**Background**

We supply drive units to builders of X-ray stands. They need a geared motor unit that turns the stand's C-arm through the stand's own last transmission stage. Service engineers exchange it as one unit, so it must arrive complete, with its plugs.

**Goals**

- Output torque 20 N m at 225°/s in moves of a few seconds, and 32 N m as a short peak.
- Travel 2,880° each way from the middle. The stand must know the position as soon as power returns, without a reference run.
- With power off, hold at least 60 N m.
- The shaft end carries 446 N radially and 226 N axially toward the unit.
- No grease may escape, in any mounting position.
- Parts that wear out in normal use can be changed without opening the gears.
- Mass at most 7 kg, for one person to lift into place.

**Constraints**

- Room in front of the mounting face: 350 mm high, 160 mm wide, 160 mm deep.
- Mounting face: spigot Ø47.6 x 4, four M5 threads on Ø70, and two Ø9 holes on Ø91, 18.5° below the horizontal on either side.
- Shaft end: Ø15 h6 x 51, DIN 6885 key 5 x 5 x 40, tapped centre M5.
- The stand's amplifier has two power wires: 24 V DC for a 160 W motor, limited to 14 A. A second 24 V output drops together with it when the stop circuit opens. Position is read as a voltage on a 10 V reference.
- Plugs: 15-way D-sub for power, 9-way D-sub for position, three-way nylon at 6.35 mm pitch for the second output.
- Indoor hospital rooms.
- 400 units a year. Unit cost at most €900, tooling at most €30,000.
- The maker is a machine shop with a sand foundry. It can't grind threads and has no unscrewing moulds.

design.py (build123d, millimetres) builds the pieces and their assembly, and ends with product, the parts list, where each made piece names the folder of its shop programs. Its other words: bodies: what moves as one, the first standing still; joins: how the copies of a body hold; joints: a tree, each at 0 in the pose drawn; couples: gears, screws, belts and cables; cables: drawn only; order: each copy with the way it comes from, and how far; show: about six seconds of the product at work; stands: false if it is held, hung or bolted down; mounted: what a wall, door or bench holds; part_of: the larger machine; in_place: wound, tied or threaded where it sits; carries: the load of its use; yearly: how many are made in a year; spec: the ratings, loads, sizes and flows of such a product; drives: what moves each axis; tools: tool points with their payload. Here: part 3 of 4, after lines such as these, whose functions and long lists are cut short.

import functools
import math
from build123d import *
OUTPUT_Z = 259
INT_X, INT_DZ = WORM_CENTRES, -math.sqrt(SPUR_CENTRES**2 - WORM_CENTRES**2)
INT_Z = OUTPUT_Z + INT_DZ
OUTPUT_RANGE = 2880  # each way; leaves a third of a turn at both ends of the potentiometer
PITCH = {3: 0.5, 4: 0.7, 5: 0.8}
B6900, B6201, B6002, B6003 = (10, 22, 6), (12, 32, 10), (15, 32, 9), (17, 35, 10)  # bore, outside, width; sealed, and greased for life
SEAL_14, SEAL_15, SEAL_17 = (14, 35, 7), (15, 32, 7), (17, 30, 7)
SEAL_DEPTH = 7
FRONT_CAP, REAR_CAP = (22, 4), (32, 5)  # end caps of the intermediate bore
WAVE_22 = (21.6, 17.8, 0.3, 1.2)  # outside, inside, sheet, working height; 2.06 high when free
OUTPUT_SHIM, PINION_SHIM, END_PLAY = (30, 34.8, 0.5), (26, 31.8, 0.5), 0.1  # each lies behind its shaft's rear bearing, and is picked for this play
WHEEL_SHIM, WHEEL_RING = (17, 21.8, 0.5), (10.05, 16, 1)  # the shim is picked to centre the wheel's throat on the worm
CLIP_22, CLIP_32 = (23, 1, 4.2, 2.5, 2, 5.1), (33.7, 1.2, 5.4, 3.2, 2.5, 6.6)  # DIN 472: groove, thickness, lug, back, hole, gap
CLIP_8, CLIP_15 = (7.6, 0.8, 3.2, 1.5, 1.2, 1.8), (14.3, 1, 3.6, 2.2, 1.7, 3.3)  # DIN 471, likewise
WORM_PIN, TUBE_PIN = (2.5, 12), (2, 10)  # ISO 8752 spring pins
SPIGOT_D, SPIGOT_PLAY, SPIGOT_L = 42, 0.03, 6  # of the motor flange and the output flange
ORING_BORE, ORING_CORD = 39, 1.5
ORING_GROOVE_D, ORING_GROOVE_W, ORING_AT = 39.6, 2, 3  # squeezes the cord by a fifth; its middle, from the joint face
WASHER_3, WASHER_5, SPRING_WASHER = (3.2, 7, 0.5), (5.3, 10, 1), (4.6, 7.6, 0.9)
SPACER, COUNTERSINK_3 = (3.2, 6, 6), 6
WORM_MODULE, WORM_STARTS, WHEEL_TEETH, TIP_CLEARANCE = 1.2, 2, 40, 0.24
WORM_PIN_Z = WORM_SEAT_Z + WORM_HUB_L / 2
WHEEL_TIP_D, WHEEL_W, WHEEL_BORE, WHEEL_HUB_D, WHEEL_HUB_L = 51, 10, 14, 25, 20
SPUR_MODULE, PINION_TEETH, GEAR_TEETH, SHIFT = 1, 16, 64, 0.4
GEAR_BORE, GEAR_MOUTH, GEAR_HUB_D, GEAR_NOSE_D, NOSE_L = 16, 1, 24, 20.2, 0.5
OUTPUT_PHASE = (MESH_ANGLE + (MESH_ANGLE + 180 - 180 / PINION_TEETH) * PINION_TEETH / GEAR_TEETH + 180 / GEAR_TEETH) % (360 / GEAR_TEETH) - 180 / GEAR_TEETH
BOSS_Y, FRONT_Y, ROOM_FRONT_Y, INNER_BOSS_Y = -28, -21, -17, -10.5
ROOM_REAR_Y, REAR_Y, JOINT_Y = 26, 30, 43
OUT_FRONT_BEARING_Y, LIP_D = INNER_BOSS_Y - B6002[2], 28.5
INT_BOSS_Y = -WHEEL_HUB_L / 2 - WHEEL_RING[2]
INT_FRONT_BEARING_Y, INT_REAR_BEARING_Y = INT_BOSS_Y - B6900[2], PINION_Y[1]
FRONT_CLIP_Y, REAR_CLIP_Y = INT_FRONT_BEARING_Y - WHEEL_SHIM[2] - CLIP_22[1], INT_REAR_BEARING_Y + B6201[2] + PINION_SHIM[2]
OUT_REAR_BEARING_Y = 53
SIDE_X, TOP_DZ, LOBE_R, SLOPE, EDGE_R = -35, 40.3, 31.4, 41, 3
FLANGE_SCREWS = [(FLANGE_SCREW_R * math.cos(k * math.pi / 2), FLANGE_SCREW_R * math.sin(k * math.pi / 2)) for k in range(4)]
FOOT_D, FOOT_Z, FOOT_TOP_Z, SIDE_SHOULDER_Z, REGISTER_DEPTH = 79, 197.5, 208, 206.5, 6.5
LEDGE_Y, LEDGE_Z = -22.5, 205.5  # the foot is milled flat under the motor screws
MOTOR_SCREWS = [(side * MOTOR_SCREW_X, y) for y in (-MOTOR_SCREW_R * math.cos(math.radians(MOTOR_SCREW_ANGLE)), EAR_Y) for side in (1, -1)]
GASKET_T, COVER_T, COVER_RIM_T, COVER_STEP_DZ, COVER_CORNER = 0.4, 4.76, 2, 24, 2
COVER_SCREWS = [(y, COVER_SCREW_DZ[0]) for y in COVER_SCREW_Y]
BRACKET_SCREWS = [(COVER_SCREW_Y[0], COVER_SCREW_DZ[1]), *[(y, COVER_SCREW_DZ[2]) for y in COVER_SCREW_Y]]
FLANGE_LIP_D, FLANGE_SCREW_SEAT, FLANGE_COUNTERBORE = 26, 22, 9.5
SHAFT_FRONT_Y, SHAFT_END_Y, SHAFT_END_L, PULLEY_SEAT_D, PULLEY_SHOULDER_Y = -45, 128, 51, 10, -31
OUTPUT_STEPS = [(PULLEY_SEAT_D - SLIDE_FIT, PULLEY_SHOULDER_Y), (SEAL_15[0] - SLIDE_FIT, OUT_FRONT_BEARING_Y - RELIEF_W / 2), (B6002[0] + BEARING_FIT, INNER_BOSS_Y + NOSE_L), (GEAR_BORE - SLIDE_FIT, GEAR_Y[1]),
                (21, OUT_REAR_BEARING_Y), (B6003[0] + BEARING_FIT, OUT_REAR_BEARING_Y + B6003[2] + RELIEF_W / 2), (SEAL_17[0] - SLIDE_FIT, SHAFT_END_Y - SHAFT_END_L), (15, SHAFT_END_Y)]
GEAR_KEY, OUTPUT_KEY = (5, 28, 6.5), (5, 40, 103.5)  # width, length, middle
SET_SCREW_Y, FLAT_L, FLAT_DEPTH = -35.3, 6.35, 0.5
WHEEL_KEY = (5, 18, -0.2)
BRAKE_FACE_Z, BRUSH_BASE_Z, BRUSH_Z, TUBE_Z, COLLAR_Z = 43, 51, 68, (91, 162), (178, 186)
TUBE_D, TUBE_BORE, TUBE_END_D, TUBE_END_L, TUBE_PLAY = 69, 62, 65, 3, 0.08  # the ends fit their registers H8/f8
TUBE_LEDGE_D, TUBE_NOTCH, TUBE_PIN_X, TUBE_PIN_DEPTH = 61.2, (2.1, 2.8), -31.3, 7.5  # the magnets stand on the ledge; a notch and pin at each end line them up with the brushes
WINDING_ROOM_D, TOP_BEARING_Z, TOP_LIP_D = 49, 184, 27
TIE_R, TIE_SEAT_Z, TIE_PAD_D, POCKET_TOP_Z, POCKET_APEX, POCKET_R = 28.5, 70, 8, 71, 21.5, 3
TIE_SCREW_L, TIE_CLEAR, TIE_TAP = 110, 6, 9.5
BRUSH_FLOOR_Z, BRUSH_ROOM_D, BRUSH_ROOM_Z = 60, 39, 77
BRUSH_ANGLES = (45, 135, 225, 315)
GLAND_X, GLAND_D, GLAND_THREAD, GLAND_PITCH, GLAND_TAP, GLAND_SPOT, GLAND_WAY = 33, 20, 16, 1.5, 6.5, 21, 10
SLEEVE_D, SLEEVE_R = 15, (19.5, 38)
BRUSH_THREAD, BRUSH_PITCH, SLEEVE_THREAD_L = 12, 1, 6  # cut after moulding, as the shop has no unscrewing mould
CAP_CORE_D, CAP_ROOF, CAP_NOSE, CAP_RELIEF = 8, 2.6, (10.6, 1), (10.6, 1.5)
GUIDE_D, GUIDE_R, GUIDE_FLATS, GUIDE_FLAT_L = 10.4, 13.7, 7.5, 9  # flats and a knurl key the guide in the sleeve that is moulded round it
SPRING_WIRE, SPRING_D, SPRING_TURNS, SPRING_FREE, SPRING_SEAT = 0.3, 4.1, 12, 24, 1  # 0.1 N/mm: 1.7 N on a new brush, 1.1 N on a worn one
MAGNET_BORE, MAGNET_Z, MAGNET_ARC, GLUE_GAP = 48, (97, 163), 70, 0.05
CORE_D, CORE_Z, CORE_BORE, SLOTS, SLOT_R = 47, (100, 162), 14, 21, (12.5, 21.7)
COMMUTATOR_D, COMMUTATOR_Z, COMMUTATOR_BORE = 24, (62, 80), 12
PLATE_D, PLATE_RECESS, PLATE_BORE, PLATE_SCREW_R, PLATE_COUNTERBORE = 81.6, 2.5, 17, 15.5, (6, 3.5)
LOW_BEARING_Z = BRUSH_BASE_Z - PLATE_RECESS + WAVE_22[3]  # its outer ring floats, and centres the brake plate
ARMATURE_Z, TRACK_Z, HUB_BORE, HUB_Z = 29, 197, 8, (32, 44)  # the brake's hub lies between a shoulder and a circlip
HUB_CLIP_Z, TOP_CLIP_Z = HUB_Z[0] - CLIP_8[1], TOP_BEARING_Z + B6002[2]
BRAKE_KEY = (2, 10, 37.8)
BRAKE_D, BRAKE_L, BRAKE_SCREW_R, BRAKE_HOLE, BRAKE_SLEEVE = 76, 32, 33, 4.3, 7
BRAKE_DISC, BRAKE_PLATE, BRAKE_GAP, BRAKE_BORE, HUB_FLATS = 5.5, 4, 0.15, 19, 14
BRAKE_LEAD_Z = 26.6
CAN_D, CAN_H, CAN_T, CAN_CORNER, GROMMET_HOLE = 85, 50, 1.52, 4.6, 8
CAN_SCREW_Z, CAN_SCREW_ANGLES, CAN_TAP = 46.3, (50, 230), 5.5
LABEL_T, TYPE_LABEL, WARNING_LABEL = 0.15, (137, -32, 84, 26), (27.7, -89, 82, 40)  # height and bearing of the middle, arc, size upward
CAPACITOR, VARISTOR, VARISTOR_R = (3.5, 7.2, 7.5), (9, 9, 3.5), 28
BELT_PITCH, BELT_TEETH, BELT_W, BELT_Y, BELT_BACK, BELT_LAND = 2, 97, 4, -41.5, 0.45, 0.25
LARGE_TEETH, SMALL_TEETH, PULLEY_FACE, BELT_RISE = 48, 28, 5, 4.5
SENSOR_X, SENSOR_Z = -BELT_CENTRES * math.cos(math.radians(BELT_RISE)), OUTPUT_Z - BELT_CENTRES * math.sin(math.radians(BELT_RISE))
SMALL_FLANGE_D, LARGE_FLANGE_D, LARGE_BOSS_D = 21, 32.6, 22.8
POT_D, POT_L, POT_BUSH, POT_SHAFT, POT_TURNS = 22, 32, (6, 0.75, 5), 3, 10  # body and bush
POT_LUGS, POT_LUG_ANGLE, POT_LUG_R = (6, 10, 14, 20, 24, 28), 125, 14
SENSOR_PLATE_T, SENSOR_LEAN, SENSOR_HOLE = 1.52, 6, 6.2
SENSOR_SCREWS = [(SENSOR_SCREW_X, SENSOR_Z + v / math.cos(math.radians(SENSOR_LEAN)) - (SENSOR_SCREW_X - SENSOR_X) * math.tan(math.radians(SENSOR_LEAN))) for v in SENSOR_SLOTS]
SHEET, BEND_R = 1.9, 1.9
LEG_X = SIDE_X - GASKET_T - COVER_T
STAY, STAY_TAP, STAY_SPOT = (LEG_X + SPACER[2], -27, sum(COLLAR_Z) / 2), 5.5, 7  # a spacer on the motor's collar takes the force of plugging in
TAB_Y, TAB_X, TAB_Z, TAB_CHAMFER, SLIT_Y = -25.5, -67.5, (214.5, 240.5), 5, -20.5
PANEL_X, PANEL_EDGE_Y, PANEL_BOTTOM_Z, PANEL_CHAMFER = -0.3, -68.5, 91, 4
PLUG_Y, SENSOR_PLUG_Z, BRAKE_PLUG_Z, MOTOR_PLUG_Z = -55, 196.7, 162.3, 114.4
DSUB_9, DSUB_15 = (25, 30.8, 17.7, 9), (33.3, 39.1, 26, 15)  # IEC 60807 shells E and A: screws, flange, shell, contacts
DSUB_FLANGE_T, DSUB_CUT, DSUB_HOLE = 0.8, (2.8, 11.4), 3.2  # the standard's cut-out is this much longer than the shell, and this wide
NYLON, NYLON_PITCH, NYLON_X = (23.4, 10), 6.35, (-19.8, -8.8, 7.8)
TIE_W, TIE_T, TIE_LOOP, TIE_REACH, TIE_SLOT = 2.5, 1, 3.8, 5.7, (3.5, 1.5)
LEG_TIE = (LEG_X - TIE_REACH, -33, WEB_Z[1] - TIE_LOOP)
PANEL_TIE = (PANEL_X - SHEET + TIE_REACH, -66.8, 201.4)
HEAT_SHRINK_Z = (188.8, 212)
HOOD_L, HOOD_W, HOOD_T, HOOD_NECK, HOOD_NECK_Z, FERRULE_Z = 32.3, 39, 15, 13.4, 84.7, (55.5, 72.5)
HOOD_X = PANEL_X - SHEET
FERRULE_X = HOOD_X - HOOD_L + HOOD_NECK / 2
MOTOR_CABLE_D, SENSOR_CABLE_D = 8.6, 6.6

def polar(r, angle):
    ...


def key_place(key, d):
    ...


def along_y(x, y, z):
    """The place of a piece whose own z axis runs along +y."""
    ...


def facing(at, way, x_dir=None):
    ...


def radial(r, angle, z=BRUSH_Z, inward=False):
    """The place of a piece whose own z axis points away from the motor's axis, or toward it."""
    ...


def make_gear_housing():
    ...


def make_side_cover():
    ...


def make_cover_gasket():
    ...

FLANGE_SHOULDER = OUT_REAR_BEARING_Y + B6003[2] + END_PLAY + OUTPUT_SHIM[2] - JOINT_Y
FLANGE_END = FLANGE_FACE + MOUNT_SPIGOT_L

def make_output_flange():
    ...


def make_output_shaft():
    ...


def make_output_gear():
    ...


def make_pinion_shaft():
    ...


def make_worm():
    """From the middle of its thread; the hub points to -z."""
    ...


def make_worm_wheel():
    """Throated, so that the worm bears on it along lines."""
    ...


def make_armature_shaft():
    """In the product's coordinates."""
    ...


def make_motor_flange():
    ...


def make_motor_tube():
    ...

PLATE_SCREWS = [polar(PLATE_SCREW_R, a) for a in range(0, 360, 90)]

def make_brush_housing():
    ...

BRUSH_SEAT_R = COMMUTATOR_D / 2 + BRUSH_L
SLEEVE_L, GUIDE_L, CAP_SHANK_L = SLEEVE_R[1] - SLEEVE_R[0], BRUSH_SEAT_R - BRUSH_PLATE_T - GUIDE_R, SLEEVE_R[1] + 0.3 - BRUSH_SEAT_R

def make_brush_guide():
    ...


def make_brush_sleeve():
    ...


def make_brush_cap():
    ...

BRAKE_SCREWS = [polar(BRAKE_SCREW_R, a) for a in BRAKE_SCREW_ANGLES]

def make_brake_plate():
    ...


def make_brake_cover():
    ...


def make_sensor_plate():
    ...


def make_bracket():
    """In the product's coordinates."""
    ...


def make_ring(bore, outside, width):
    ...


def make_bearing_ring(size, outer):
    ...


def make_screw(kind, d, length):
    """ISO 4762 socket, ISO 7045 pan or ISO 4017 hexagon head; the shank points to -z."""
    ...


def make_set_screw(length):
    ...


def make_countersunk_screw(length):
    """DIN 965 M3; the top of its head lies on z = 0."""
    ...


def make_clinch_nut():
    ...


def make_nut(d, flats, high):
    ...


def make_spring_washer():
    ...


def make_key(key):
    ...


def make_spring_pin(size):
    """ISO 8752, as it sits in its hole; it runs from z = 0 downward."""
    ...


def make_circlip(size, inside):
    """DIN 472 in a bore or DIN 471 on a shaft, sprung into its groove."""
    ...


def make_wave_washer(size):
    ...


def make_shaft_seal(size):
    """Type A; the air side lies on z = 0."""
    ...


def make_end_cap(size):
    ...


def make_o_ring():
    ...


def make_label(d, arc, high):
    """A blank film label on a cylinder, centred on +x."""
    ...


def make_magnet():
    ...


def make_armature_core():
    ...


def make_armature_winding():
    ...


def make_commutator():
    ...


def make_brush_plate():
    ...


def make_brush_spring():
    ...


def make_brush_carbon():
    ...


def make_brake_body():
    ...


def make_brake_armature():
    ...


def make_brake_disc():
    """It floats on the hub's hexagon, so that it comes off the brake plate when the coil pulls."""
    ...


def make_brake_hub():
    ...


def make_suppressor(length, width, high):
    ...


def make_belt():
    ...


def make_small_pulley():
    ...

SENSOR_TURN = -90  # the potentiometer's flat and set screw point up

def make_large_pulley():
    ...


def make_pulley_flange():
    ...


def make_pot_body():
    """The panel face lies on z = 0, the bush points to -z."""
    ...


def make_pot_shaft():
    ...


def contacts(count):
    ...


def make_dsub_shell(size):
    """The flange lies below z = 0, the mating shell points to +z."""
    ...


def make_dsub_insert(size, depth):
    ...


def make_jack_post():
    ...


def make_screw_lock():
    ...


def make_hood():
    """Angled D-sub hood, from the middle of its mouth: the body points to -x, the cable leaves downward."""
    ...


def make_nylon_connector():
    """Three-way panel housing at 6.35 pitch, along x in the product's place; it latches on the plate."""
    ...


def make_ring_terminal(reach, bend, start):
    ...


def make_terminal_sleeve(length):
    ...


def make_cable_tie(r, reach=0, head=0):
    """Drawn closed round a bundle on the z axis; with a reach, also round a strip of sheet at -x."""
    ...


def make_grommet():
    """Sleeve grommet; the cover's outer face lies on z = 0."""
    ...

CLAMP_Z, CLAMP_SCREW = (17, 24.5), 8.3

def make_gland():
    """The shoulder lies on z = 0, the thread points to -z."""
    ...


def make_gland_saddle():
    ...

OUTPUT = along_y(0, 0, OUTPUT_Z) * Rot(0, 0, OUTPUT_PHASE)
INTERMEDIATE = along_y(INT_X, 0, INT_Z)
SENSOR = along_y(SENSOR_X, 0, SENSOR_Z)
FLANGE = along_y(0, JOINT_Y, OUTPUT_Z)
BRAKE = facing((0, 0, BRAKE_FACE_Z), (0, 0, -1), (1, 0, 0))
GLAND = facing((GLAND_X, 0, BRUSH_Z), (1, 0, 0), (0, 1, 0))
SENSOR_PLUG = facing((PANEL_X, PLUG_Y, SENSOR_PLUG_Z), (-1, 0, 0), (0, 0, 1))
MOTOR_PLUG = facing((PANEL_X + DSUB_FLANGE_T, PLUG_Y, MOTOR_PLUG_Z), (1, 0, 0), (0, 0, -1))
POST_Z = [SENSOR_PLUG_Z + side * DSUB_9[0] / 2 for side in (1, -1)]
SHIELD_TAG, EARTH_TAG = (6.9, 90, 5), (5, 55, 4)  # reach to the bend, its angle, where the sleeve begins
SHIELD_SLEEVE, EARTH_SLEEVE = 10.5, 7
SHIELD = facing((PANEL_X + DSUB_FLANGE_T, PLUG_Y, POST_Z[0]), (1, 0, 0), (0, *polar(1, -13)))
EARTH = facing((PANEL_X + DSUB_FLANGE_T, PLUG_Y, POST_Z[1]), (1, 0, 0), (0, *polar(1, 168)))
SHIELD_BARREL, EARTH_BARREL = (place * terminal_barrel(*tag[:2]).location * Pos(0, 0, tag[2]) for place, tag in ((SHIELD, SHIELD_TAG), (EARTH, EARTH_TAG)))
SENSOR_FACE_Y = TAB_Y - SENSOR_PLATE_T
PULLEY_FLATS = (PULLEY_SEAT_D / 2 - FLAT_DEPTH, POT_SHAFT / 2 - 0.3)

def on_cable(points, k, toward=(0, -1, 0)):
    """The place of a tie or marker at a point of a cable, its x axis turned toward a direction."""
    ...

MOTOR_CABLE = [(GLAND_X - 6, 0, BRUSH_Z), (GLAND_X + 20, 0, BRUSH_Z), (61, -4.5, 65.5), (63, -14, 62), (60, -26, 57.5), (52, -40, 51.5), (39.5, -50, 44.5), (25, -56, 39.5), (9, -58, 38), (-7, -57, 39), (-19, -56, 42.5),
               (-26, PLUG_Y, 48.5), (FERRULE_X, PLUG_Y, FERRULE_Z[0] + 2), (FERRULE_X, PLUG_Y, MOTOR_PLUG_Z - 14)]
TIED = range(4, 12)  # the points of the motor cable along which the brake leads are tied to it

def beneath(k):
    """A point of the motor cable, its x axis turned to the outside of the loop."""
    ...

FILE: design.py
def brake_lead(side, tail, pin_z):
    return [*[(x, side * 0.85, BRAKE_LEAD_Z) for x in (BRAKE_D / 2 - 2.5, CAN_D / 2 + 6)], (55, side * 0.85 - 2, 35), (59 + side * 0.6, side * 0.6 - 9, 49), (64 + side * 0.6, -18, 55 + side * 0.6),
            *[tuple((beneath(k) * Pos(*polar(MOTOR_CABLE_D / 2 + 0.8, 9 * side))).position) for k in TIED],
            *[(x, y + side * 0.8, z) for x, y, z in ((-34, -54, 60), (-35.5, -50, 78), (-36, -45, 104), (-35, -45, 124), (-31, -48, 137))], *tail, (NYLON_X[0] + 1, PLUG_Y, pin_z), (NYLON_X[0] + 7.5, PLUG_Y, pin_z)]


BRAKE_LEADS = [brake_lead(1, [(-29, -50, 145), (-25.5, -53, 157), (-24, PLUG_Y, 165)], BRAKE_PLUG_Z + NYLON_PITCH), brake_lead(-1, [(-26, -51, 144), (-24.5, -53.5, 153), (-23.5, PLUG_Y, 159)], BRAKE_PLUG_Z)]
SENSOR_CABLE = [(LEG_TIE[0] - 0.3, -27, LEG_TIE[2]), (LEG_TIE[0] - 0.3, -35, LEG_TIE[2]), (-44, -45, 212.5), (-33, -51, 216.5), (-20, -55, 218.5), (-8, -60, 219), (0.5, -65, 217), (*PANEL_TIE[:2], HEAT_SHRINK_Z[1] - 2), (*PANEL_TIE[:2], HEAT_SHRINK_Z[0] + 8)]
BRUSH_TAG = (14.7, 9.3)  # where a wire is soldered to the flat of a brush guide
MOTOR_CORES = [[(GLAND_X - 4, side * 1.3, BRUSH_Z), (21.5, side * 1.3, BRUSH_Z), (17, side * 4.3, BRUSH_Z), (BRUSH_TAG[0], side * BRUSH_TAG[1], BRUSH_Z)] for side in (1, -1)]
PLUG_CORES = [[(FERRULE_X - side * 1.3, PLUG_Y, MOTOR_PLUG_Z - 16), (FERRULE_X + 1 - side * 1.5, PLUG_Y, MOTOR_PLUG_Z - 7 + side * 3), (-17, PLUG_Y, MOTOR_PLUG_Z + side * 4), (-9, PLUG_Y, MOTOR_PLUG_Z + side * 4)] for side in (1, -1)]
BRUSH_LINKS = [[(*polar(18, a), BRUSH_Z + GUIDE_D / 2 if a in BRUSH_ANGLES[::2] else BRUSH_ROOM_Z + 2.5) for a in range(BRUSH_ANGLES[0], BRUSH_ANGLES[2] + 1, 30)],  # over a guide
               [(*polar(16.5, BRUSH_ANGLES[0] + a), BRUSH_Z - 4 if abs(a) > 50 else BRUSH_FLOOR_Z + 1) for a in range(-75, 76, 25)]]  # on the floor, under a guide
CAPACITOR_LEADS = [[(-PLATE_SCREW_R, side * 2.5, BRUSH_FLOOR_Z + CAPACITOR[2]), (-PLATE_SCREW_R, side * 4.5, BRUSH_Z + 1.5), (-BRUSH_TAG[0], side * BRUSH_TAG[1], BRUSH_Z)] for side in (1, -1)]
VARISTOR_LEADS = [[(VARISTOR_R + VARISTOR[0] / 2, side * 1.5, 9), (38.4, side * 1.5, 10), (38.7, side * 1.5, 17), (38.6, side * 1.5, 24.5), (BRAKE_D / 2 - 2, side * 1.5, BRAKE_LEAD_Z)] for side in (1, -1)]
CORE_COLOURS = ("yellow", "green", "blue", "grey", "white", "pink", "red", "brown")
PINS = [(PANEL_X + 12, PLUG_Y + v, SENSOR_PLUG_Z + u) for u, v in sorted(contacts(DSUB_9[3]))]
LOOP_Z, LOOP_R = 182.5, 12.7

def core_loop(pin):
    """A core from the black sleeve, down and round, into the back of the sensor plug."""
    x, y, z = pin
    r, v = LOOP_R + 0.4 * (z - SENSOR_PLUG_Z) - 0.3, 0.6 * (y - PLUG_Y)
    centre = PANEL_TIE[0] + LOOP_R
    turns = [(centre + polar(r, a)[0], PANEL_TIE[1] + v + back, LOOP_Z + polar(r, a)[1]) for a, back in ((180, 0), (225, 1), (270, 3), (315, 6), (360, 9))]
    return [(centre - r, PANEL_TIE[1] + v, HEAT_SHRINK_Z[0] + 9), *turns, (centre + 0.75 * r, y - 1, (z + LOOP_Z + r) / 2 - 3), (x + 7, y, z), pin]


def core_to_lug(k):
    """A core from the rear end of the sensor cable up to a lug of the potentiometer."""  # behind the tab
    dx, dz = polar(POT_LUG_R, -POT_LUG_ANGLE)
    (x, y, z), (u, v), lug_y = SENSOR_CABLE[0], polar(1.6, 60 * k), TAB_Y + POT_LUGS[k]
    way = [(-50 - k, -19 + k, 207 + v), (-52 - k, -17 + 2 * k, 214), (-60, lug_y, 230)] if k < 4 else [(-51, -17 + u, 210), (-56, -15 + u, 216.5), (-63.5, -11 + u, 211), (-69.5, -8 + u, 217), (-71, lug_y - 2, 231)]
    return [(x + u, y - 1, z + v), (x + u - 0.5, y + 4, z + v), *way, (SENSOR_X + dx, lug_y, SENSOR_Z + dz)]


SCREEN_WIRE = [*[tuple((SHIELD_BARREL * Pos(0, 0, z)).position) for z in (4.5, SHIELD_SLEEVE + 1)], (22.9, -50, 202.5), (24.5, -51, 197), (20, -53.5, 191.5), (PINS[0][0] + 4, *PINS[0][1:]), PINS[0]]
EARTH_WIRE = [*[tuple((EARTH_BARREL * Pos(0, 0, z)).position) for z in (4.5, EARTH_SLEEVE + 1)], (10, -70, 182), (7.8, -71, 178.5), (4.5, -70, 183), (PANEL_TIE[0], PANEL_TIE[1] - 2.4, HEAT_SHRINK_Z[0] + 9)]

if __name__ == "__main__":
    inner_6900, outer_6900, inner_6201, outer_6201, inner_6002, outer_6002, inner_6003, outer_6003 = (make_bearing_ring(size, outer) for size in (B6900, B6201, B6002, B6003) for outer in (False, True))
    o_ring, clip_32, tube_pin = make_o_ring(), make_circlip(CLIP_32, True), make_spring_pin(TUBE_PIN)
    spring_washer, washer_3, washer_5 = make_spring_washer(), make_ring(*WASHER_3), make_ring(*WASHER_5)
    flange_screw, motor_screw, tie_screw = make_screw("socket", 5, 30), make_screw("hexagon", 5, 16), make_screw("socket", 4, TIE_SCREW_L)
    cover_screw, bracket_screw, can_screw, clamp_screw = make_screw("pan", 4, 12), make_screw("pan", 4, 16), make_screw("pan", 3, 6), make_screw("pan", 3, 14)
    plate_screw, brake_screw, sensor_screw, set_screw = make_screw("socket", 3, 10), make_screw("socket", 4, 40), make_screw("socket", 3, 6), make_set_screw(4)
    magnet, sleeve, guide, cap = make_magnet(), make_brush_sleeve(), make_brush_guide(), make_brush_cap()
    brush_plate, brush_spring, carbon = make_brush_plate(), make_brush_spring(), make_brush_carbon()
    pulley_flange, jack_post, post_nut, screw_lock, clinch_nut = make_pulley_flange(), make_jack_post(), make_nut(3, 5.5, 2.4), make_screw_lock(), make_clinch_nut()
    sheet_tie, round_tie, marker = make_cable_tie(TIE_LOOP, TIE_REACH, -30), make_cable_tie(MOTOR_CABLE_D / 2 + 0.9), make_ring(1.5, 2.5, 4.5)
    side = Plane.YZ.location
    cover_seats = [facing((SIDE_X - GASKET_T - COVER_RIM_T, y, OUTPUT_Z + z), (-1, 0, 0)) for y, z in COVER_SCREWS]
    bracket_seats = [facing((LEG_X - SHEET, y, OUTPUT_Z + z), (-1, 0, 0)) for y, z in BRACKET_SCREWS]
    brake_seats = [BRAKE * Pos(x, y, BRAKE_L) for x, y in BRAKE_SCREWS]
    sensor_seats = [facing((x, SENSOR_FACE_Y, z), (0, -1, 0)) for x, z in SENSOR_SCREWS]
    tie_seats = [facing((0, y, TIE_SEAT_Z), (0, 0, -1)) for y in (-TIE_R, TIE_R)]
    sprung = Pos(0, 0, SPRING_WASHER[2])
    assembly = Compound(children=[
        Pos(0, 0, OUTPUT_Z) * make_gear_housing(),  # Gear housing-1
        Pos(SIDE_X - GASKET_T, 0, OUTPUT_Z) * side * make_cover_gasket(),  # Cover gasket-1
        Pos(LEG_X, 0, OUTPUT_Z) * side * make_side_cover(),  # Side cover-1
        *[seat * spring_washer for seat in cover_seats + bracket_seats + brake_seats + tie_seats],  # Spring washer
        *[seat * sprung * cover_screw for seat in cover_seats],  # Cover screw
        *[seat * sprung * bracket_screw for seat in bracket_seats],  # Bracket screw
        FLANGE * make_output_flange(),  # Output flange-1
        *[FLANGE * Pos(x, y, FLANGE_SCREW_SEAT) * flange_screw for x, y in FLANGE_SCREWS],  # Flange screw, thread lock
        FLANGE * Pos(0, 0, -ORING_AT) * o_ring,  # Spigot O-ring-1
        Pos(0, 0, FOOT_Z + ORING_AT) * o_ring,  # Spigot O-ring-2
        OUTPUT * make_output_shaft(),  # Output shaft-1
        OUTPUT * make_output_gear(),  # Output gear-1
        OUTPUT * key_place(GEAR_KEY, GEAR_BORE) * make_key(GEAR_KEY),  # Gear key-1
        OUTPUT * key_place(OUTPUT_KEY, OUTPUT_STEPS[-1][0]) * make_key(OUTPUT_KEY),  # Output key-1
        FLANGE * Pos(0, 0, FLANGE_SHOULDER - OUTPUT_SHIM[2]) * make_ring(*OUTPUT_SHIM),  # Output shim-1
        OUTPUT * Pos(0, 0, OUT_FRONT_BEARING_Y) * inner_6002,  # Bearing 6002 inner-1
        OUTPUT * Pos(0, 0, OUT_FRONT_BEARING_Y) * outer_6002,  # Bearing 6002 outer-1
        OUTPUT * Pos(0, 0, OUT_REAR_BEARING_Y) * inner_6003,  # Bearing 6003 inner-1
        OUTPUT * Pos(0, 0, OUT_REAR_BEARING_Y) * outer_6003,  # Bearing 6003 outer-1
        along_y(0, BOSS_Y + SEAL_DEPTH - SEAL_15[2], OUTPUT_Z) * make_shaft_seal(SEAL_15),  # Shaft seal-1
        FLANGE * Pos(0, 0, FLANGE_END - SEAL_DEPTH + SEAL_17[2]) * Rot(180, 0, 0) * make_shaft_seal(SEAL_17),  # Flange seal-1
        INTERMEDIATE * make_pinion_shaft(),  # Pinion shaft-1
        INTERMEDIATE * make_worm_wheel(),  # Worm wheel-1
        INTERMEDIATE * key_place(WHEEL_KEY, WHEEL_BORE) * make_key(WHEEL_KEY),  # Wheel key-1
        INTERMEDIATE * Pos(0, 0, INT_BOSS_Y) * make_ring(*WHEEL_RING),  # Wheel ring-1
        INTERMEDIATE * Pos(0, 0, INT_FRONT_BEARING_Y) * inner_6900,  # Bearing 6900 inner-1
        INTERMEDIATE * Pos(0, 0, INT_FRONT_BEARING_Y) * outer_6900,  # Bearing 6900 outer-1
        INTERMEDIATE * Pos(0, 0, INT_REAR_BEARING_Y) * inner_6201,  # Bearing 6201 inner-1
        INTERMEDIATE * Pos(0, 0, INT_REAR_BEARING_Y) * outer_6201,  # Bearing 6201 outer-1
        INTERMEDIATE * Pos(0, 0, INT_FRONT_BEARING_Y - WHEEL_SHIM[2]) * make_ring(*WHEEL_SHIM),  # Wheel shim-1
        INTERMEDIATE * Pos(0, 0, REAR_CLIP_Y - PINION_SHIM[2]) * make_ring(*PINION_SHIM),  # Pinion shim-1
        INTERMEDIATE * Pos(0, 0, FRONT_CLIP_Y) * make_circlip(CLIP_22, True),  # Bore circlip 22-1
        INTERMEDIATE * Pos(0, 0, REAR_CLIP_Y) * clip_32,  # Bore circlip 32-1
        INTERMEDIATE * Pos(0, 0, BOSS_Y) * make_end_cap(FRONT_CAP),  # Front end cap-1
        INTERMEDIATE * Pos(0, 0, JOINT_Y) * Rot(180, 0, 0) * make_end_cap(REAR_CAP),  # Rear end cap-1
        Pos(0, 0, COLLAR_Z[1]) * make_motor_flange(),  # Motor flange-1
        *[Pos(x, y, LEDGE_Z) * washer_5 for x, y in MOTOR_SCREWS],  # Motor washer
        *[Pos(x, y, LEDGE_Z + WASHER_5[2]) * motor_screw for x, y in MOTOR_SCREWS],  # Motor screw, thread lock
        Pos(0, 0, FOOT_Z + SPIGOT_L - SEAL_DEPTH) * make_shaft_seal(SEAL_14),  # Motor seal-1
        Pos(0, 0, TOP_BEARING_Z) * inner_6002,  # Bearing 6002 inner-2
        Pos(0, 0, TOP_BEARING_Z) * outer_6002,  # Bearing 6002 outer-2
        Pos(0, 0, TOP_CLIP_Z) * clip_32,  # Bore circlip 32-2
        Pos(0, 0, TOP_CLIP_Z) * Rot(0, 0, 180) * make_circlip(CLIP_15, False),  # Motor shaft circlip-1
        Pos(0, 0, 0) * make_armature_shaft(),  # Armature shaft-1
        Pos(0, 0, INT_Z) * make_worm(),  # Worm-1
        facing((WORM_PIN[1] / 2, 0, WORM_PIN_Z), (1, 0, 0), (0, 1, 0)) * make_spring_pin(WORM_PIN),  # Worm pin-1
        Pos(0, 0, CORE_Z[0]) * make_armature_core(),  # Armature core-1
        Pos(0, 0, CORE_Z[0]) * make_armature_winding(),  # Armature winding-1
        Pos(0, 0, COMMUTATOR_Z[0]) * make_commutator(),  # Commutator-1
        Pos(0, 0, TUBE_Z[0]) * make_motor_tube(),  # Motor tube-1
        facing((TUBE_PIN_X, 0, TUBE_Z[1] + TUBE_END_L + TUBE_PIN_DEPTH), (0, 0, 1), (0, 1, 0)) * tube_pin,  # Tube pin-1
        facing((TUBE_PIN_X, 0, TUBE_Z[0] - TUBE_END_L - TUBE_PIN_DEPTH), (0, 0, -1), (0, 1, 0)) * tube_pin,  # Tube pin-2
        *[Location((0, 0, MAGNET_Z[0]), (0, 0, a)) * magnet for a in BRUSH_ANGLES],  # Motor magnet
        Location((0, 0, TYPE_LABEL[0]), (0, 0, TYPE_LABEL[1])) * make_label(TUBE_D, *TYPE_LABEL[2:]),  # Type label-1
        Pos(0, 0, BRUSH_BASE_Z) * make_brush_housing(),  # Brush housing-1
        *[seat * sprung * tie_screw for seat in tie_seats],  # Tie screw
        *[radial(SLEEVE_R[0], a) * sleeve for a in BRUSH_ANGLES],  # Brush sleeve
        *[radial(GUIDE_R, a) * guide for a in BRUSH_ANGLES],  # Brush guide
        *[radial(BRUSH_SEAT_R, a, inward=True) * carbon for a in BRUSH_ANGLES],  # Brush carbon
        *[radial(BRUSH_SEAT_R, a, inward=True) * brush_spring for a in BRUSH_ANGLES],  # Brush spring
        *[radial(BRUSH_SEAT_R, a, inward=True) * brush_plate for a in BRUSH_ANGLES],  # Brush contact
        *[radial(BRUSH_SEAT_R, a) * cap for a in BRUSH_ANGLES],  # Brush cap
        Pos(-PLATE_SCREW_R, 0, BRUSH_FLOOR_Z) * make_suppressor(*CAPACITOR),  # Suppression capacitor-1
        GLAND * make_gland(),  # Cable gland-1
        GLAND * make_gland_saddle(),  # Gland saddle-1
        *[GLAND * facing((s * CLAMP_SCREW, -4, sum(CLAMP_Z) / 2), (0, -1, 0)) * clamp_screw for s in (1, -1)],  # Gland screw
        Pos(0, 0, LOW_BEARING_Z) * inner_6900,  # Bearing 6900 inner-2
        Pos(0, 0, LOW_BEARING_Z) * outer_6900,  # Bearing 6900 outer-2
        Pos(0, 0, LOW_BEARING_Z - WAVE_22[3]) * make_wave_washer(WAVE_22),  # Motor wave washer-1
        Pos(0, 0, BRAKE_FACE_Z) * make_brake_plate(),  # Brake plate-1
        *[BRAKE * Pos(x, y, -PLATE_COUNTERBORE[1]) * plate_screw for x, y in PLATE_SCREWS],  # Plate screw, thread lock
        key_place(BRAKE_KEY, HUB_BORE) * make_key(BRAKE_KEY),  # Brake key-1
        Pos(0, 0, HUB_Z[0]) * make_brake_hub(),  # Brake hub-1
        Pos(0, 0, HUB_CLIP_Z) * make_circlip(CLIP_8, False),  # Brake hub circlip-1
        BRAKE * make_brake_body(),  # Brake body-1
        BRAKE * make_brake_armature(),  # Brake armature-1
        BRAKE * make_brake_disc(),  # Brake disc-1
        *[seat * sprung * brake_screw for seat in brake_seats],  # Brake screw
        BRAKE * Pos(VARISTOR_R, 0, BRAKE_L) * make_suppressor(*VARISTOR),  # Brake varistor-1
        Pos(0, 0, 0) * make_brake_cover(),  # Brake cover-1
        *[radial(CAN_D / 2, a, CAN_SCREW_Z) * can_screw for a in CAN_SCREW_ANGLES],  # Brake cover screw, thread lock
        radial(CAN_D / 2, 0, BRAKE_LEAD_Z) * make_grommet(),  # Grommet-1
        Location((0, 0, WARNING_LABEL[0]), (0, 0, WARNING_LABEL[1])) * make_label(CAN_D, *WARNING_LABEL[2:]),  # Warning label-1
        Pos(0, 0, 0) * make_bracket(),  # Bracket-1
        facing(STAY, (-1, 0, 0)) * make_ring(*SPACER),  # Bracket spacer-1
        facing((LEG_X - SHEET, *STAY[1:]), (-1, 0, 0)) * make_countersunk_screw(12),  # Spacer screw, thread lock-1
        *[along_y(x, TAB_Y + SHEET, z) * clinch_nut for x, z in SENSOR_SCREWS],  # Clinch nut
        facing((SENSOR_X, TAB_Y, SENSOR_Z), (0, -1, 0), (1, 0, 0)) * Rot(0, 0, -SENSOR_LEAN) * make_sensor_plate(),  # Sensor plate-1
        *[seat * washer_3 for seat in sensor_seats],  # Sensor washer
        *[seat * Pos(0, 0, WASHER_3[2]) * sensor_screw for seat in sensor_seats],  # Sensor screw, thread lock
        SENSOR * Pos(0, 0, TAB_Y) * make_pot_body(),  # Potentiometer body-1
        SENSOR * Pos(0, 0, TAB_Y) * Rot(0, 0, SENSOR_TURN) * make_pot_shaft(),  # Potentiometer shaft-1
        SENSOR * Pos(0, 0, SENSOR_FACE_Y - 0.5) * make_ring(6.2, 10, 0.5),  # Potentiometer lock washer-1
        SENSOR * Pos(0, 0, SENSOR_FACE_Y - 2.5) * make_nut(POT_BUSH[0], 8, 2),  # Potentiometer nut-1
        OUTPUT * Pos(0, 0, BELT_Y) * make_small_pulley(),  # Small pulley-1
        SENSOR * Pos(0, 0, BELT_Y) * Rot(0, 0, SENSOR_TURN) * make_large_pulley(),  # Large pulley-1
        *[SENSOR * Pos(0, 0, BELT_Y) * Rot(flip, 0, 0) * pulley_flange for flip in (0, 180)],  # Pulley flange
        *[place * facing((flat + 4, 0, SET_SCREW_Y), (1, 0, 0)) * set_screw for place, flat in zip((OUTPUT, SENSOR * Rot(0, 0, SENSOR_TURN)), PULLEY_FLATS)],  # Pulley set screw, thread lock
        SENSOR * Pos(0, 0, BELT_Y) * Rot(0, 0, -BELT_RISE) * make_belt(),  # Sensor belt-1
        SENSOR_PLUG * make_dsub_shell(DSUB_9),  # Sensor plug shell-1
        SENSOR_PLUG * make_dsub_insert(DSUB_9, 12),  # Sensor plug insert-1
        *[facing((HOOD_X, PLUG_Y, z), (-1, 0, 0)) * jack_post for z in POST_Z],  # Jack post
        *[facing((PANEL_X + DSUB_FLANGE_T + 0.75, PLUG_Y, z), (1, 0, 0), (0, 1, 0)) * post_nut for z in POST_Z],  # Post nut, thread lock
        SHIELD * make_ring_terminal(*SHIELD_TAG),  # Screen terminal-1
        SHIELD_BARREL * make_terminal_sleeve(SHIELD_SLEEVE),  # Screen terminal sleeve-1
        EARTH * make_ring_terminal(*EARTH_TAG),  # Earth terminal-1
        EARTH_BARREL * make_terminal_sleeve(EARTH_SLEEVE),  # Earth terminal sleeve-1
        Pos(0, PLUG_Y, BRAKE_PLUG_Z) * make_nylon_connector(),  # Brake connector-1
        MOTOR_PLUG * make_dsub_shell(DSUB_15),  # Motor plug shell-1
        MOTOR_PLUG * make_dsub_insert(DSUB_15, 9),  # Motor plug insert-1
        *[MOTOR_PLUG * Pos(s * DSUB_15[0] / 2, 0, 0) * screw_lock for s in (1, -1)],  # Screw lock
        Pos(HOOD_X, PLUG_Y, MOTOR_PLUG_Z) * make_hood(),  # Plug hood-1
        Pos(FERRULE_X, PLUG_Y, FERRULE_Z[0]) * make_ring(MOTOR_CABLE_D, 10, FERRULE_Z[1] - FERRULE_Z[0]),  # Hood ferrule-1
        Pos(*PANEL_TIE[:2], HEAT_SHRINK_Z[0]) * make_ring(SENSOR_CABLE_D + 0.1, 2 * TIE_LOOP, HEAT_SHRINK_Z[1] - HEAT_SHRINK_Z[0]),  # Heat-shrink sleeve-1
        Pos(PANEL_TIE) * sheet_tie,  # Bracket tie-1
        facing(LEG_TIE, (0, 1, 0), (-1, 0, 0)) * sheet_tie,  # Bracket tie-2
        *[beneath(k) * Location((0.8, 0, 0), (0, 0, head)) * round_tie for k, head in ((TIED[0], 110), (TIED[-1], 80))],  # Cable tie
        *[on_cable(lead, k) * Pos(0, 0, -2.25) * marker for lead, k in ((BRAKE_LEADS[0], 19), (BRAKE_LEADS[1], 18))],  # Wire marker
    ])


def copies(name, count, first=1):
    return [f"{name}-{k}" for k in range(first, first + count)]


def made(name, material, finish, **more):
    return {name: {"folder": name.lower().replace(" ", "_"), "material": material, "finish": finish, **more}}


def bought(name, material, finish, **more):
    return {"bought": name, "material": material, "finish": finish, **more}


def thread(male, d, pitch, start, end):
    return {"male": male, "d": d, "pitch": pitch, "from": list(start), "to": list(end)}


def cable(d, finish, points):
    """A cable on the frame; at each point it heads from the point before to the next."""
    ways = [(Vector(b) - Vector(a)).normalized() for a, b in zip([points[0], *points], [*points[1:], points[-1]])]
    return {"d": d, "finish": finish, "through": [["frame", list(p), list(w)] for p, w in zip(points, ways)]}


def put(names, way, travel, **more):
    return {"put": names if isinstance(names, list) else [names], "from": list(way), "travel": travel, **more}


def group(name, first, *steps):
    return {"group": name, "steps": [{"put": first if isinstance(first, list) else [first]}, *steps]}


def bearing(size, k):
    return [f"Bearing {size} inner-{k}", f"Bearing {size} outer-{k}"]


RIGHT, LEFT, REAR, FRONT, UP, DOWN = (1, 0, 0), (-1, 0, 0), (0, 1, 0), (0, -1, 0), (0, 0, 1), (0, 0, -1)
KEY_WAY = (math.cos(math.radians(OUTPUT_PHASE)), 0, -math.sin(math.radians(OUTPUT_PHASE)))
BRUSH_WAYS = [(k + 1, (*polar(1, a), 0)) for k, a in enumerate(BRUSH_ANGLES)]
BLACK, CAST, CREAM = "gloss black paint", "aluminium A356", "#ddd8b4 plastic"
BRAKE_NAME = "spring-applied brake 1.5 N m, 24 V, for a hexagon hub 14, 76 x 32"
BRUSH_NAME = f"copper-graphite motor brush 5 x 8 x 12, with pigtail, contact plate and spring of 0.1 N/mm, {SPRING_FREE} long when free"
POT_NAME = "ten-turn wirewound potentiometer, two gangs of 5 kohm, 2 W, 22 mm, shaft 3"
ROTOR_NAME = "wound armature for a DC motor 24 V, 160 W, 3000 rpm, 47 x 62, 21 slots, with commutator"
PULLEY_NAME = "timing pulley 2 mm pitch, 48 teeth, two flanges, bore 3"
GLAND_NAME = "brass cable gland M16 x 1.5 with saddle clamp, for cable 7 to 9"
HOOD_NAME = "angled metal hood for a 15-way D-sub, with cable ferrule"
TERMINAL_NAME = "insulated crimp ring terminal M3, red, 0.5-1.5 mm2, neck bent {} degrees"
PLUG_NAME = "D-sub plug, {} solder contacts of 5 A"
SET_SCREW_Z, CLAMP_MIDDLE = SET_SCREW_Y - BELT_Y, sum(CLAMP_Z) / 2

product = {
    "name": "C-arm rotation motor assembly",
    "yearly": 400,
    "pieces": {
        **made("Gear housing", CAST, BLACK),
        **made("Output flange", CAST, BLACK),
        **made("Motor flange", CAST, BLACK),
        **made("Brush housing", CAST, BLACK),
        **made("Side cover", "aluminium 6061-T6", BLACK),
        **made("Cover gasket", "card", "dark grey card"),
        **made("Motor tube", "mild steel S235", "black paint"),
        **made("Armature shaft", "alloy steel 42CrMo4", "steel"),
        **made("Pinion shaft", "case-hardening steel 16MnCr5", "steel"),
        **made("Output gear", "case-hardening steel 16MnCr5", "steel"),
        **made("Output shaft", "alloy steel 42CrMo4", "blackened steel"),
        **made("Brush sleeve", "PA6-GF30", CREAM, threads=[thread(False, BRUSH_THREAD, BRUSH_PITCH, (0, 0, SLEEVE_L - SLEEVE_THREAD_L), (0, 0, SLEEVE_L))]),
        **made("Brush guide", "brass C360", "brass"),
        **made("Brush cap", "PA6", CREAM, threads=[thread(True, BRUSH_THREAD, BRUSH_PITCH, (0, 0, CAP_NOSE[1]), (0, 0, CAP_SHANK_L - CAP_RELIEF[1]))]),
        **made("Brake plate", "steel C45", "blackened steel"),
        **made("Brake cover", "aluminium 5052-H32", "black paint"),
        **made("Bracket", "galvanised steel DX51D", "zinc steel"),
        **made("Sensor plate", "galvanised steel DX51D", "zinc steel"),
        **{f"Bearing {size} {ring}": {"bought": f"BEARING {size}"} for size in (6900, 6201, 6002, 6003) for ring in ("inner", "outer")},
        "Worm": bought("worm of a matched set for centres 31.5, ratio 20: module 1.2, 2 starts, right hand, case-hardened, flanks ground, bore 9", "case-hardening steel 16MnCr5", "steel", grams=21),
        "Worm wheel": bought("throated worm wheel of a matched set for centres 31.5, ratio 20: module 1.2, 40 teeth, CuSn12, bore 14 with keyway", "phosphor bronze", "bronze", grams=176),
        "Cover screw": {"bought": "ISO7045 M4x12"},
        "Bracket screw": {"bought": "ISO7045 M4x16"},
        "Flange screw, thread lock": {"bought": "ISO4762 M5x30"},
        "Motor screw, thread lock": {"bought": "ISO4017 M5x16"},
        "Motor washer": {"bought": "ISO7089 M5"},
        "Tie screw": bought("motor through bolt M4 x 110, socket head, class 8.8", "bolt steel 23MnB4", "zinc steel", threads=[thread(True, 4, PITCH[4], (0, 0, 20 - TIE_SCREW_L), (0, 0, -TIE_SCREW_L))]),
        "Plate screw, thread lock": {"bought": "ISO4762 M3x10"},
        "Brake screw": {"bought": "ISO4762 M4x40"},
        "Brake cover screw, thread lock": {"bought": "ISO7045 M3x6"},
        "Gland screw": {"bought": "ISO7045 M3x14"},
        "Sensor screw, thread lock": {"bought": "ISO4762 M3x6", "finish": "zinc steel"},
        "Sensor washer": {"bought": "ISO7089 M3"},
        "Pulley set screw, thread lock": {"bought": "ISO4026 M3x4"},
        "Post nut, thread lock": {"bought": "ISO4032 M3"},
        "Clinch nut": {"bought": "CLINCH M3"},
        "Spacer screw, thread lock": bought("countersunk screw DIN 965 M3 x 12, cross recess, class 4.8", "cold-heading steel C10C", "zinc steel", grams=0.66, threads=[thread(True, 3, PITCH[3], (0, 0, -2), (0, 0, -12))]),
        "Bracket spacer": bought("aluminium round spacer M3 x 6, plain, outside 6", "aluminium", "aluminium", grams=0.33),
        "Spigot O-ring": {"bought": f"ORING {ORING_BORE}x{ORING_CORD}"},
        "Spring washer": bought("spring lock washer M4, DIN 127 B, 4.1 x 7.6 x 0.9", "zinc steel", "zinc steel", grams=0.186),
        **{name: bought(f"parallel key DIN6885 A {w} x {w} x {length}, steel C45", "steel C45", "steel")
           for name, (w, length, _) in (("Gear key", GEAR_KEY), ("Output key", OUTPUT_KEY), ("Wheel key", WHEEL_KEY), ("Brake key", BRAKE_KEY))},
        "Output shim": bought("bearing shim 30 x 34.8 x 0.5, steel", "spring steel", "steel", grams=0.96),
        "Pinion shim": bought("bearing shim 26 x 31.8 x 0.5, steel", "spring steel", "steel", grams=1),
        "Wheel shim": bought("bearing shim 17 x 21.8 x 0.5, steel", "spring steel", "steel", grams=0.57),
        "Wheel ring": bought("shim ring 10 x 16 x 1, steel, DIN 988", "steel strip, cold rolled", "steel", grams=0.962),
        "Worm pin": bought("slotted spring pin ISO 8752 2.5 x 12, heavy duty, 4.38 kN", "spring steel", "oiled spring steel", grams=0.274, flexible=True),
        "Tube pin": bought("slotted spring pin ISO 8752 2 x 10, heavy duty, 2.82 kN", "spring steel", "oiled spring steel", grams=0.146, flexible=True),
        "Motor wave washer": bought("wave spring washer for bearing 608, 21.6 x 17.8 x 0.3, 30 N", "spring steel", "steel", grams=0.277, flexible=True),  # the 6900 has the same outside diameter
        "Bore circlip 22": bought("bore circlip DIN 472 22 x 1, groove 23 x 1.1", "spring steel", "blackened steel", grams=1.012, flexible=True),
        "Bore circlip 32": bought("bore circlip DIN 472 32 x 1.2, groove 33.7 x 1.3", "spring steel", "blackened steel", grams=2.277, flexible=True),
        "Motor shaft circlip": bought("shaft circlip DIN 471 15 x 1, groove 14.3 x 1.1", "spring steel", "blackened steel", grams=0.718, flexible=True),
        "Brake hub circlip": bought("shaft circlip DIN 471 8 x 0.8, groove 7.6 x 0.9", "spring steel", "blackened steel", grams=0.235, flexible=True),
        "Motor seal": bought("rotary shaft seal 14 x 35 x 7, type A, nbr", "rubber NBR", "black rubber", grams=11),
        "Shaft seal": bought("rotary shaft seal 15 x 32 x 7, type A, nbr", "rubber NBR", "black rubber", grams=9),
        "Flange seal": bought("rotary shaft seal 17 x 30 x 7, type A, nbr", "rubber NBR", "black rubber", grams=7.4),
        "Front end cap": bought("sealing end cap 22 x 4, steel in nbr", "rubber NBR", "black rubber", grams=3),
        "Rear end cap": bought("sealing end cap 32 x 5, steel in nbr", "rubber NBR", "black rubber", grams=6.5),
        "Motor magnet": bought("ferrite arc magnet Y30, 62 x 48 x 66, 70 degrees, for a DC motor 24 V, 160 W", "ferrite", "dark grey ceramic", grams=75),
        "Armature core": bought(ROTOR_NAME, "electrical steel M400-50A", "steel", grams=454),
        "Armature winding": bought(ROTOR_NAME, "enamelled copper wire", "copper", grams=256),
        "Commutator": bought(ROTOR_NAME, "copper on phenolic resin", "copper", grams=35),
        "Brush carbon": bought(BRUSH_NAME, "copper graphite", "black", grams=0.79),
        "Brush spring": bought(BRUSH_NAME, "spring steel", "steel", grams=0.09, flexible=True),
        "Brush contact": bought(BRUSH_NAME, "brass", "brass", grams=0.55),
        "Suppression capacitor": bought("film capacitor 47 nF, 250 V, pitch 5", "PBT", "red plastic", grams=0.4),
        "Brake body": bought(BRAKE_NAME, "mild steel S235", "zinc steel", grams=471),
        "Brake armature": bought(BRAKE_NAME, "mild steel S235", "nitrided grey steel", grams=126),
        "Brake disc": bought(BRAKE_NAME, "aluminium disc with linings", "black linings", grams=36),
        "Brake hub": bought("hexagon hub 14 x 12 for a disc brake's rotor, bore 8 with keyway", "steel C45", "steel", grams=11),
        "Brake varistor": bought("varistor S07 K30, 38 V DC", "zinc oxide in epoxy", "blue plastic", grams=0.6),
        "Grommet": bought("sleeve grommet for a hole of 8, bore 3.6", "rubber CR", "black rubber", grams=0.8),

        "Cable gland": bought(GLAND_NAME, "nickel brass", "nickel", grams=40, threads=[
            thread(True, GLAND_THREAD, GLAND_PITCH, (0, 0, 0), (0, 0, -5.5)), *[thread(False, 3, PITCH[3], (s * CLAMP_SCREW, 0.3, CLAMP_MIDDLE), (s * CLAMP_SCREW, 4, CLAMP_MIDDLE)) for s in (1, -1)]]),
        "Gland saddle": bought(GLAND_NAME, "nickel brass", "nickel", grams=6),
        "Type label": bought("self-adhesive film label 50 x 26", "PET", "#c3c9d0 plastic", grams=0.2, flexible=True),
        "Warning label": bought("self-adhesive film label 60 x 40", "PET", "#f2bc0c plastic", grams=0.4, flexible=True),
        "Potentiometer body": bought(POT_NAME, "glass-filled polyester, brass bush", "#24406e plastic", grams=30, threads=[thread(True, *POT_BUSH[:2], (0, 0, -1), (0, 0, -POT_BUSH[2]))]),
        "Potentiometer shaft": bought(POT_NAME, "stainless steel 303", "steel", grams=1.2),
        "Potentiometer lock washer": bought("toothed lock washer 6.2 x 10 x 0.5", "spring steel", "zinc steel", grams=0.2),
        "Potentiometer nut": bought("thin panel nut M6x0.75, hexagon 8, 2 thick, brass", "brass", "nickel", grams=0.45, threads=[thread(False, *POT_BUSH[:2], (0, 0, 0), (0, 0, 2))]),
        "Small pulley": bought("timing pulley 2 mm pitch, 28 teeth, two flanges, bore 10", "aluminium 6061", "aluminium", grams=5.6, threads=[thread(False, 3, PITCH[3], (PULLEY_SEAT_D / 2, 0, SET_SCREW_Z), (SMALL_FLANGE_D / 2 - 2, 0, SET_SCREW_Z))]),
        "Large pulley": bought(PULLEY_NAME, "aluminium 6061", "aluminium", grams=12, threads=[thread(False, 3, PITCH[3], (POT_SHAFT / 2, 0, SET_SCREW_Z), (5.5, 0, SET_SCREW_Z))]),
        "Pulley flange": bought(PULLEY_NAME, "steel DC01", "zinc steel", grams=1.7),
        "Sensor belt": bought("timing belt round-tooth 2 mm, 4 wide, endless, 194 long, 97 teeth", "rubber", "black rubber", grams=1, flexible=True),
        "Sensor plug shell": bought(PLUG_NAME.format(9), "tinned steel", "nickel", grams=4),
        "Sensor plug insert": bought(PLUG_NAME.format(9), "PBT with brass contacts", "black plastic", grams=3),
        "Motor plug shell": bought(PLUG_NAME.format(15), "tinned steel", "nickel", grams=5.5),
        "Motor plug insert": bought(PLUG_NAME.format(15), "PBT with brass contacts", "black plastic", grams=4),
        "Jack post": bought("D-sub jack post M3, round, 5 high", "nickel brass", "nickel", grams=0.9, threads=[thread(True, 3, PITCH[3], (0, 0, 0), (0, 0, -7))]),
        "Screw lock": bought("D-sub screw lock M3 x 7.5", "zinc steel", "yellow zinc steel", grams=0.9, threads=[thread(True, 3, PITCH[3], (0, 0, 0), (0, 0, -7.5))]),
        "Plug hood": bought(HOOD_NAME, "zinc", "grey nickel", grams=32, threads=[thread(False, 3, PITCH[3], (0, 0, s * DSUB_15[0] / 2), (-6.5, 0, s * DSUB_15[0] / 2)) for s in (1, -1)]),
        "Hood ferrule": bought(HOOD_NAME, "tinned brass", "tin", grams=2),  # crimped on the jacket and the folded-back screen
        "Brake connector": bought("panel connector, 3 ways at 6.35, nylon, 15 A, with latches", "PA66 with brass contacts", "#b9c878 plastic", grams=4.5),
        "Screen terminal": bought(TERMINAL_NAME.format(SHIELD_TAG[1]), "copper, tinned", "tin", grams=0.42),
        "Screen terminal sleeve": bought(TERMINAL_NAME.format(SHIELD_TAG[1]), "pvc", "#c42840 plastic", grams=0.1),
        "Earth terminal": bought(TERMINAL_NAME.format(EARTH_TAG[1]), "copper, tinned", "tin", grams=0.42),
        "Earth terminal sleeve": bought(TERMINAL_NAME.format(EARTH_TAG[1]), "pvc", "#c42840 plastic", grams=0.08),
        "Heat-shrink sleeve": bought("heat-shrink sleeve 9.5 / 4.8, 23 long", "polyolefin", "black rubber", grams=0.3, flexible=True),
        "Bracket tie": bought("cable tie 2.5 x 100, nylon, 80 N", "pa66", "natural white nylon", grams=0.3, flexible=True),
        "Cable tie": bought("cable tie 2.5 x 100, nylon, 80 N", "pa66", "natural white nylon", grams=0.3, flexible=True),
        "Wire marker": bought("wire marker sleeve for 1.5 mm", "pvc", "white plastic", grams=0.02, flexible=True),
    },
    "bodies": {
        "frame": ["Gear housing-1"],
        "output": ["Output shaft-1", "Output gear-1", "Gear key-1", "Output key-1", "Bearing 6002 inner-1", "Bearing 6003 inner-1", "Small pulley-1", "Pulley set screw, thread lock-1"],
        "intermediate": ["Pinion shaft-1", "Worm wheel-1", "Wheel key-1", "Wheel ring-1", "Bearing 6900 inner-1", "Bearing 6201 inner-1"],
        "armature": ["Armature shaft-1", "Armature core-1", "Armature winding-1", "Commutator-1", "Bearing 6002 inner-2", "Bearing 6900 inner-2", "Motor shaft circlip-1", "Worm-1", "Worm pin-1",
                     "Brake key-1", "Brake hub-1", "Brake hub circlip-1", "Brake disc-1"],
        "sensor": ["Potentiometer shaft-1", "Large pulley-1", *copies("Pulley flange", 2), "Pulley set screw, thread lock-2"],
        "brake": ["Brake armature-1"],
    },
    "joins": [
        *[[ring, shaft, "press"] for ring, shaft in (("Bearing 6002 inner-1", "Output shaft-1"), ("Bearing 6003 inner-1", "Output shaft-1"), ("Bearing 6900 inner-1", "Pinion shaft-1"), ("Bearing 6201 inner-1", "Pinion shaft-1"),
                                                     ("Bearing 6002 inner-2", "Armature shaft-1"), ("Bearing 6900 inner-2", "Armature shaft-1"), ("Armature core-1", "Armature shaft-1"), ("Commutator-1", "Armature shaft-1"))],
        *[[f"{key} key-1", f"{shaft} shaft-1", "press"] for key, shaft in (("Gear", "Output"), ("Output", "Output"), ("Wheel", "Pinion"), ("Brake", "Armature"))],
        *[[nut, "Bracket-1", "press"] for nut in copies("Clinch nut", 2)],
        ["Shaft seal-1", "Gear housing-1", "press"],
        ["Motor seal-1", "Motor flange-1", "press"],
        ["Flange seal-1", "Output flange-1", "press"],
        *[[f"{end} end cap-1", "Gear housing-1", "press"] for end in ("Front", "Rear")],
        *[[pin, piece, "press"] for pin, piece in (("Worm pin-1", "Armature shaft-1"), ("Worm pin-1", "Worm-1"), ("Tube pin-1", "Motor flange-1"), ("Tube pin-2", "Brush housing-1"))],
        *[[magnet, "Motor tube-1", "glue"] for magnet in copies("Motor magnet", 4)],  # north and south in turn
        *[[f"Brush sleeve-{k}", "Brush housing-1", "glue"] for k, _ in BRUSH_WAYS],
        *[[f"Brush sleeve-{k}", f"Brush guide-{k}", "overmould"] for k, _ in BRUSH_WAYS],
        ["Suppression capacitor-1", "Brush housing-1", "glue"],
        ["Brake varistor-1", "Brake body-1", "glue"],
        ["Type label-1", "Motor tube-1", "glue"],
        ["Warning label-1", "Brake cover-1", "glue"],
        ["Grommet-1", "Brake cover-1", "snap"],
        ["Brake connector-1", "Bracket-1", "snap"],
        *[[tie, "Bracket-1", "tie"] for tie in copies("Bracket tie", 2)],
    ],
    "joints": [
        {"name": "output", "type": "hinge", "on": "frame", "moves": "output", "at": [0, 0, OUTPUT_Z], "axis": list(REAR), "range": [-OUTPUT_RANGE, OUTPUT_RANGE]},
        {"name": "intermediate", "type": "hinge", "on": "frame", "moves": "intermediate", "at": [INT_X, 0, INT_Z], "axis": list(REAR)},
        {"name": "armature", "type": "hinge", "on": "frame", "moves": "armature", "at": [0, 0, TOP_BEARING_Z], "axis": list(UP)},
        {"name": "sensor", "type": "hinge", "on": "frame", "moves": "sensor", "at": [SENSOR_X, TAB_Y, SENSOR_Z], "axis": list(REAR), "range": [-POT_TURNS * 180, POT_TURNS * 180]},
        {"name": "brake", "type": "slide", "on": "frame", "moves": "brake", "at": [0, 0, BRAKE_FACE_Z - BRAKE_DISC], "axis": list(DOWN), "range": [0, BRAKE_GAP]},
    ],
    "couples": [
        {"follows": "intermediate", "drive": "output", "ratio": -GEAR_TEETH / PINION_TEETH, "between": ["Pinion shaft-1", "Output gear-1"]},
        {"follows": "armature", "drive": "intermediate", "ratio": -WHEEL_TEETH / WORM_STARTS, "between": ["Worm-1", "Worm wheel-1"]},
        {"follows": "sensor", "drive": "output", "between": ["Large pulley-1", "Small pulley-1"], "belt": "Sensor belt-1"},
    ],
    # The motor gives 0.51 N m at 3000 rpm, and 0.85 at its current limit; through 80 to 1, at 62 % efficiency and with the seals' drag, rated and peak take 0.44 and 0.68, in moves of seconds.
    # The worm doesn't lock itself. The brake holds 120 N m at the output, which gears, keys and bearings bear at rest
    "drives": [{"joint": "output", "by": ["Motor magnet-1", "Armature core-1"], "rated": 20, "peak": 32, "speed": 225, "brake": True}],
    "tools": [{"on": "Output shaft-1", "at": [0, OUTPUT_KEY[2], OUTPUT_Z], "payload_kg": 45}],
    "carries": [{"on": ["Output shaft-1"], "newtons": 446}, {"on": ["Output shaft-1"], "newtons": 226, "way": list(FRONT)}],
    # The X-ray stand holds the amplifier, the supplies with their fuses, the limit switches and the stop circuit, which cuts motor and brake coil together.
    # Motor: 24 V from the amplifier, 8.6 A, limited to 14 A. 15-way plug, screened 12 x 0.34 mm2, gland, two brush guides; opposite guides are linked, with a capacitor across the poles.
    # Brake: 24 V from the stand's brake output, 0.62 A. Nylon connector, two black leads, grommet, coil; a varistor on sleeved leads lies across the coil.
    # Sensor: 10 V reference, 4 mA. 9-way plug, screened 8 x 0.14 mm2: both ends and the wiper of two tracks; two spare cores are cut back at the sensor.
    # The screen goes to the plug's lower post, and from the upper post to its first contact.
    "cables": [
        cable(MOTOR_CABLE_D, "#aab4bc plastic", MOTOR_CABLE),
        *[cable(2.4, f"{colour} plastic", way) for ways in (MOTOR_CORES, PLUG_CORES) for colour, way in zip(("red", "black"), ways)],
        *[cable(1.8, f"{colour} plastic", way) for colour, way in zip(("red", "black"), BRUSH_LINKS)],
        *[cable(0.6, "tin", way) for way in CAPACITOR_LEADS],
        *[cable(1, "white silicone", way) for way in VARISTOR_LEADS],
        *[cable(1.5, "black plastic", way) for way in (*BRAKE_LEADS, SCREEN_WIRE, EARTH_WIRE)],
        cable(SENSOR_CABLE_D, "#6f7272 plastic", SENSOR_CABLE),
        *[cable(1.2, f"{colour} plastic", core_loop(pin)) for colour, pin in zip(CORE_COLOURS, PINS[1:])],
        *[cable(1.2, f"{colour} plastic", core_to_lug(k)) for k, colour in enumerate(CORE_COLOURS[:4] + CORE_COLOURS[5:7])],
    ],
    "order": [
        # The winder presses core and commutator on their knurls, winds the coils in place, and varnishes and balances the rotor
        group("rotor", "Armature shaft-1", put(["Armature core-1", "Armature winding-1", "Commutator-1"], DOWN, 150)),
        # The magnets go in together, spaced on a mandrel that is keyed to the tube's notch
        group("stator", "Motor tube-1", put(copies("Motor magnet", 4), UP, 80), put("Type label-1", (*polar(1, TYPE_LABEL[1]), 0), 20)),
        *[group(f"holder {k}", f"Brush guide-{k}", put(f"Brush sleeve-{k}", [-v for v in way], 20)) for k, way in BRUSH_WAYS],  # the sleeve is moulded on
        # The motor cable, the links and the capacitor are soldered to the guides while the brush housing is open
        group("brush gear", "Brush housing-1", *[put(f"@holder {k}", way, 30) for k, way in BRUSH_WAYS], put("Suppression capacitor-1", UP, 40), put("Tube pin-2", UP, 15),
              put("Cable gland-1", RIGHT, 15), put("Gland saddle-1", DOWN, 15), put(copies("Gland screw", 2), DOWN, 20)),
        group("can", "Brake cover-1", put("Grommet-1", RIGHT, 15), put("Warning label-1", FRONT, 20)),
        group("motor", "Motor flange-1",
              put("Tube pin-1", DOWN, 15), put(bearing(6002, 2), UP, 30), put("Bore circlip 32-2", UP, 20), put("@rotor", DOWN, 100), put("Motor shaft circlip-1", UP, 60), put("Motor seal-1", UP, 60),
              put("Spigot O-ring-2", UP, 55), put("Worm-1", UP, 35), put("Worm pin-1", RIGHT, 15),
              put("@stator", DOWN, 150), put("@brush gear", DOWN, 70), put(copies("Spring washer", 2, 9), DOWN, 25), put(copies("Tie screw", 2), DOWN, 135),
              put(bearing(6900, 2), DOWN, 40), *[put(names, way, 35) for k, way in BRUSH_WAYS for names in ([f"Brush {part}-{k}" for part in ("carbon", "spring", "contact")], f"Brush cap-{k}")],
              put("Motor wave washer-1", DOWN, 35), put("Brake plate-1", DOWN, 30), put(copies("Plate screw, thread lock", 4), DOWN, 20),
              put("Brake key-1", RIGHT, 10), put("Brake hub-1", DOWN, 20), put("Brake hub circlip-1", DOWN, 10),
              put(["Brake body-1", "Brake armature-1", "Brake disc-1"], DOWN, 25), put(copies("Spring washer", 3, 6), DOWN, 10), put(copies("Brake screw", 3), DOWN, 50),
              put("Brake varistor-1", DOWN, 10), put("@can", DOWN, 60), *[put(f"Brake cover screw, thread lock-{k + 1}", (*polar(1, a), 0), 15) for k, a in enumerate(CAN_SCREW_ANGLES)]),
        group("pinion", "Pinion shaft-1", put("Wheel key-1", RIGHT, 10), put(bearing(6201, 1), REAR, 15)),
        group("shaft", "Output shaft-1", put("Gear key-1", KEY_WAY, 10), put(bearing(6003, 1), REAR, 85)),
        group("flange", "Output flange-1", put("Spigot O-ring-1", FRONT, 10), put("Output shim-1", FRONT, 35)),
        group("potentiometer", "Sensor plate-1", put(["Potentiometer body-1", "Potentiometer shaft-1"], REAR, 25), put("Potentiometer lock washer-1", FRONT, 20), put("Potentiometer nut-1", FRONT, 20),
              put(["Large pulley-1", *copies("Pulley flange", 2)], FRONT, 20), put("Pulley set screw, thread lock-2", UP, 20)),
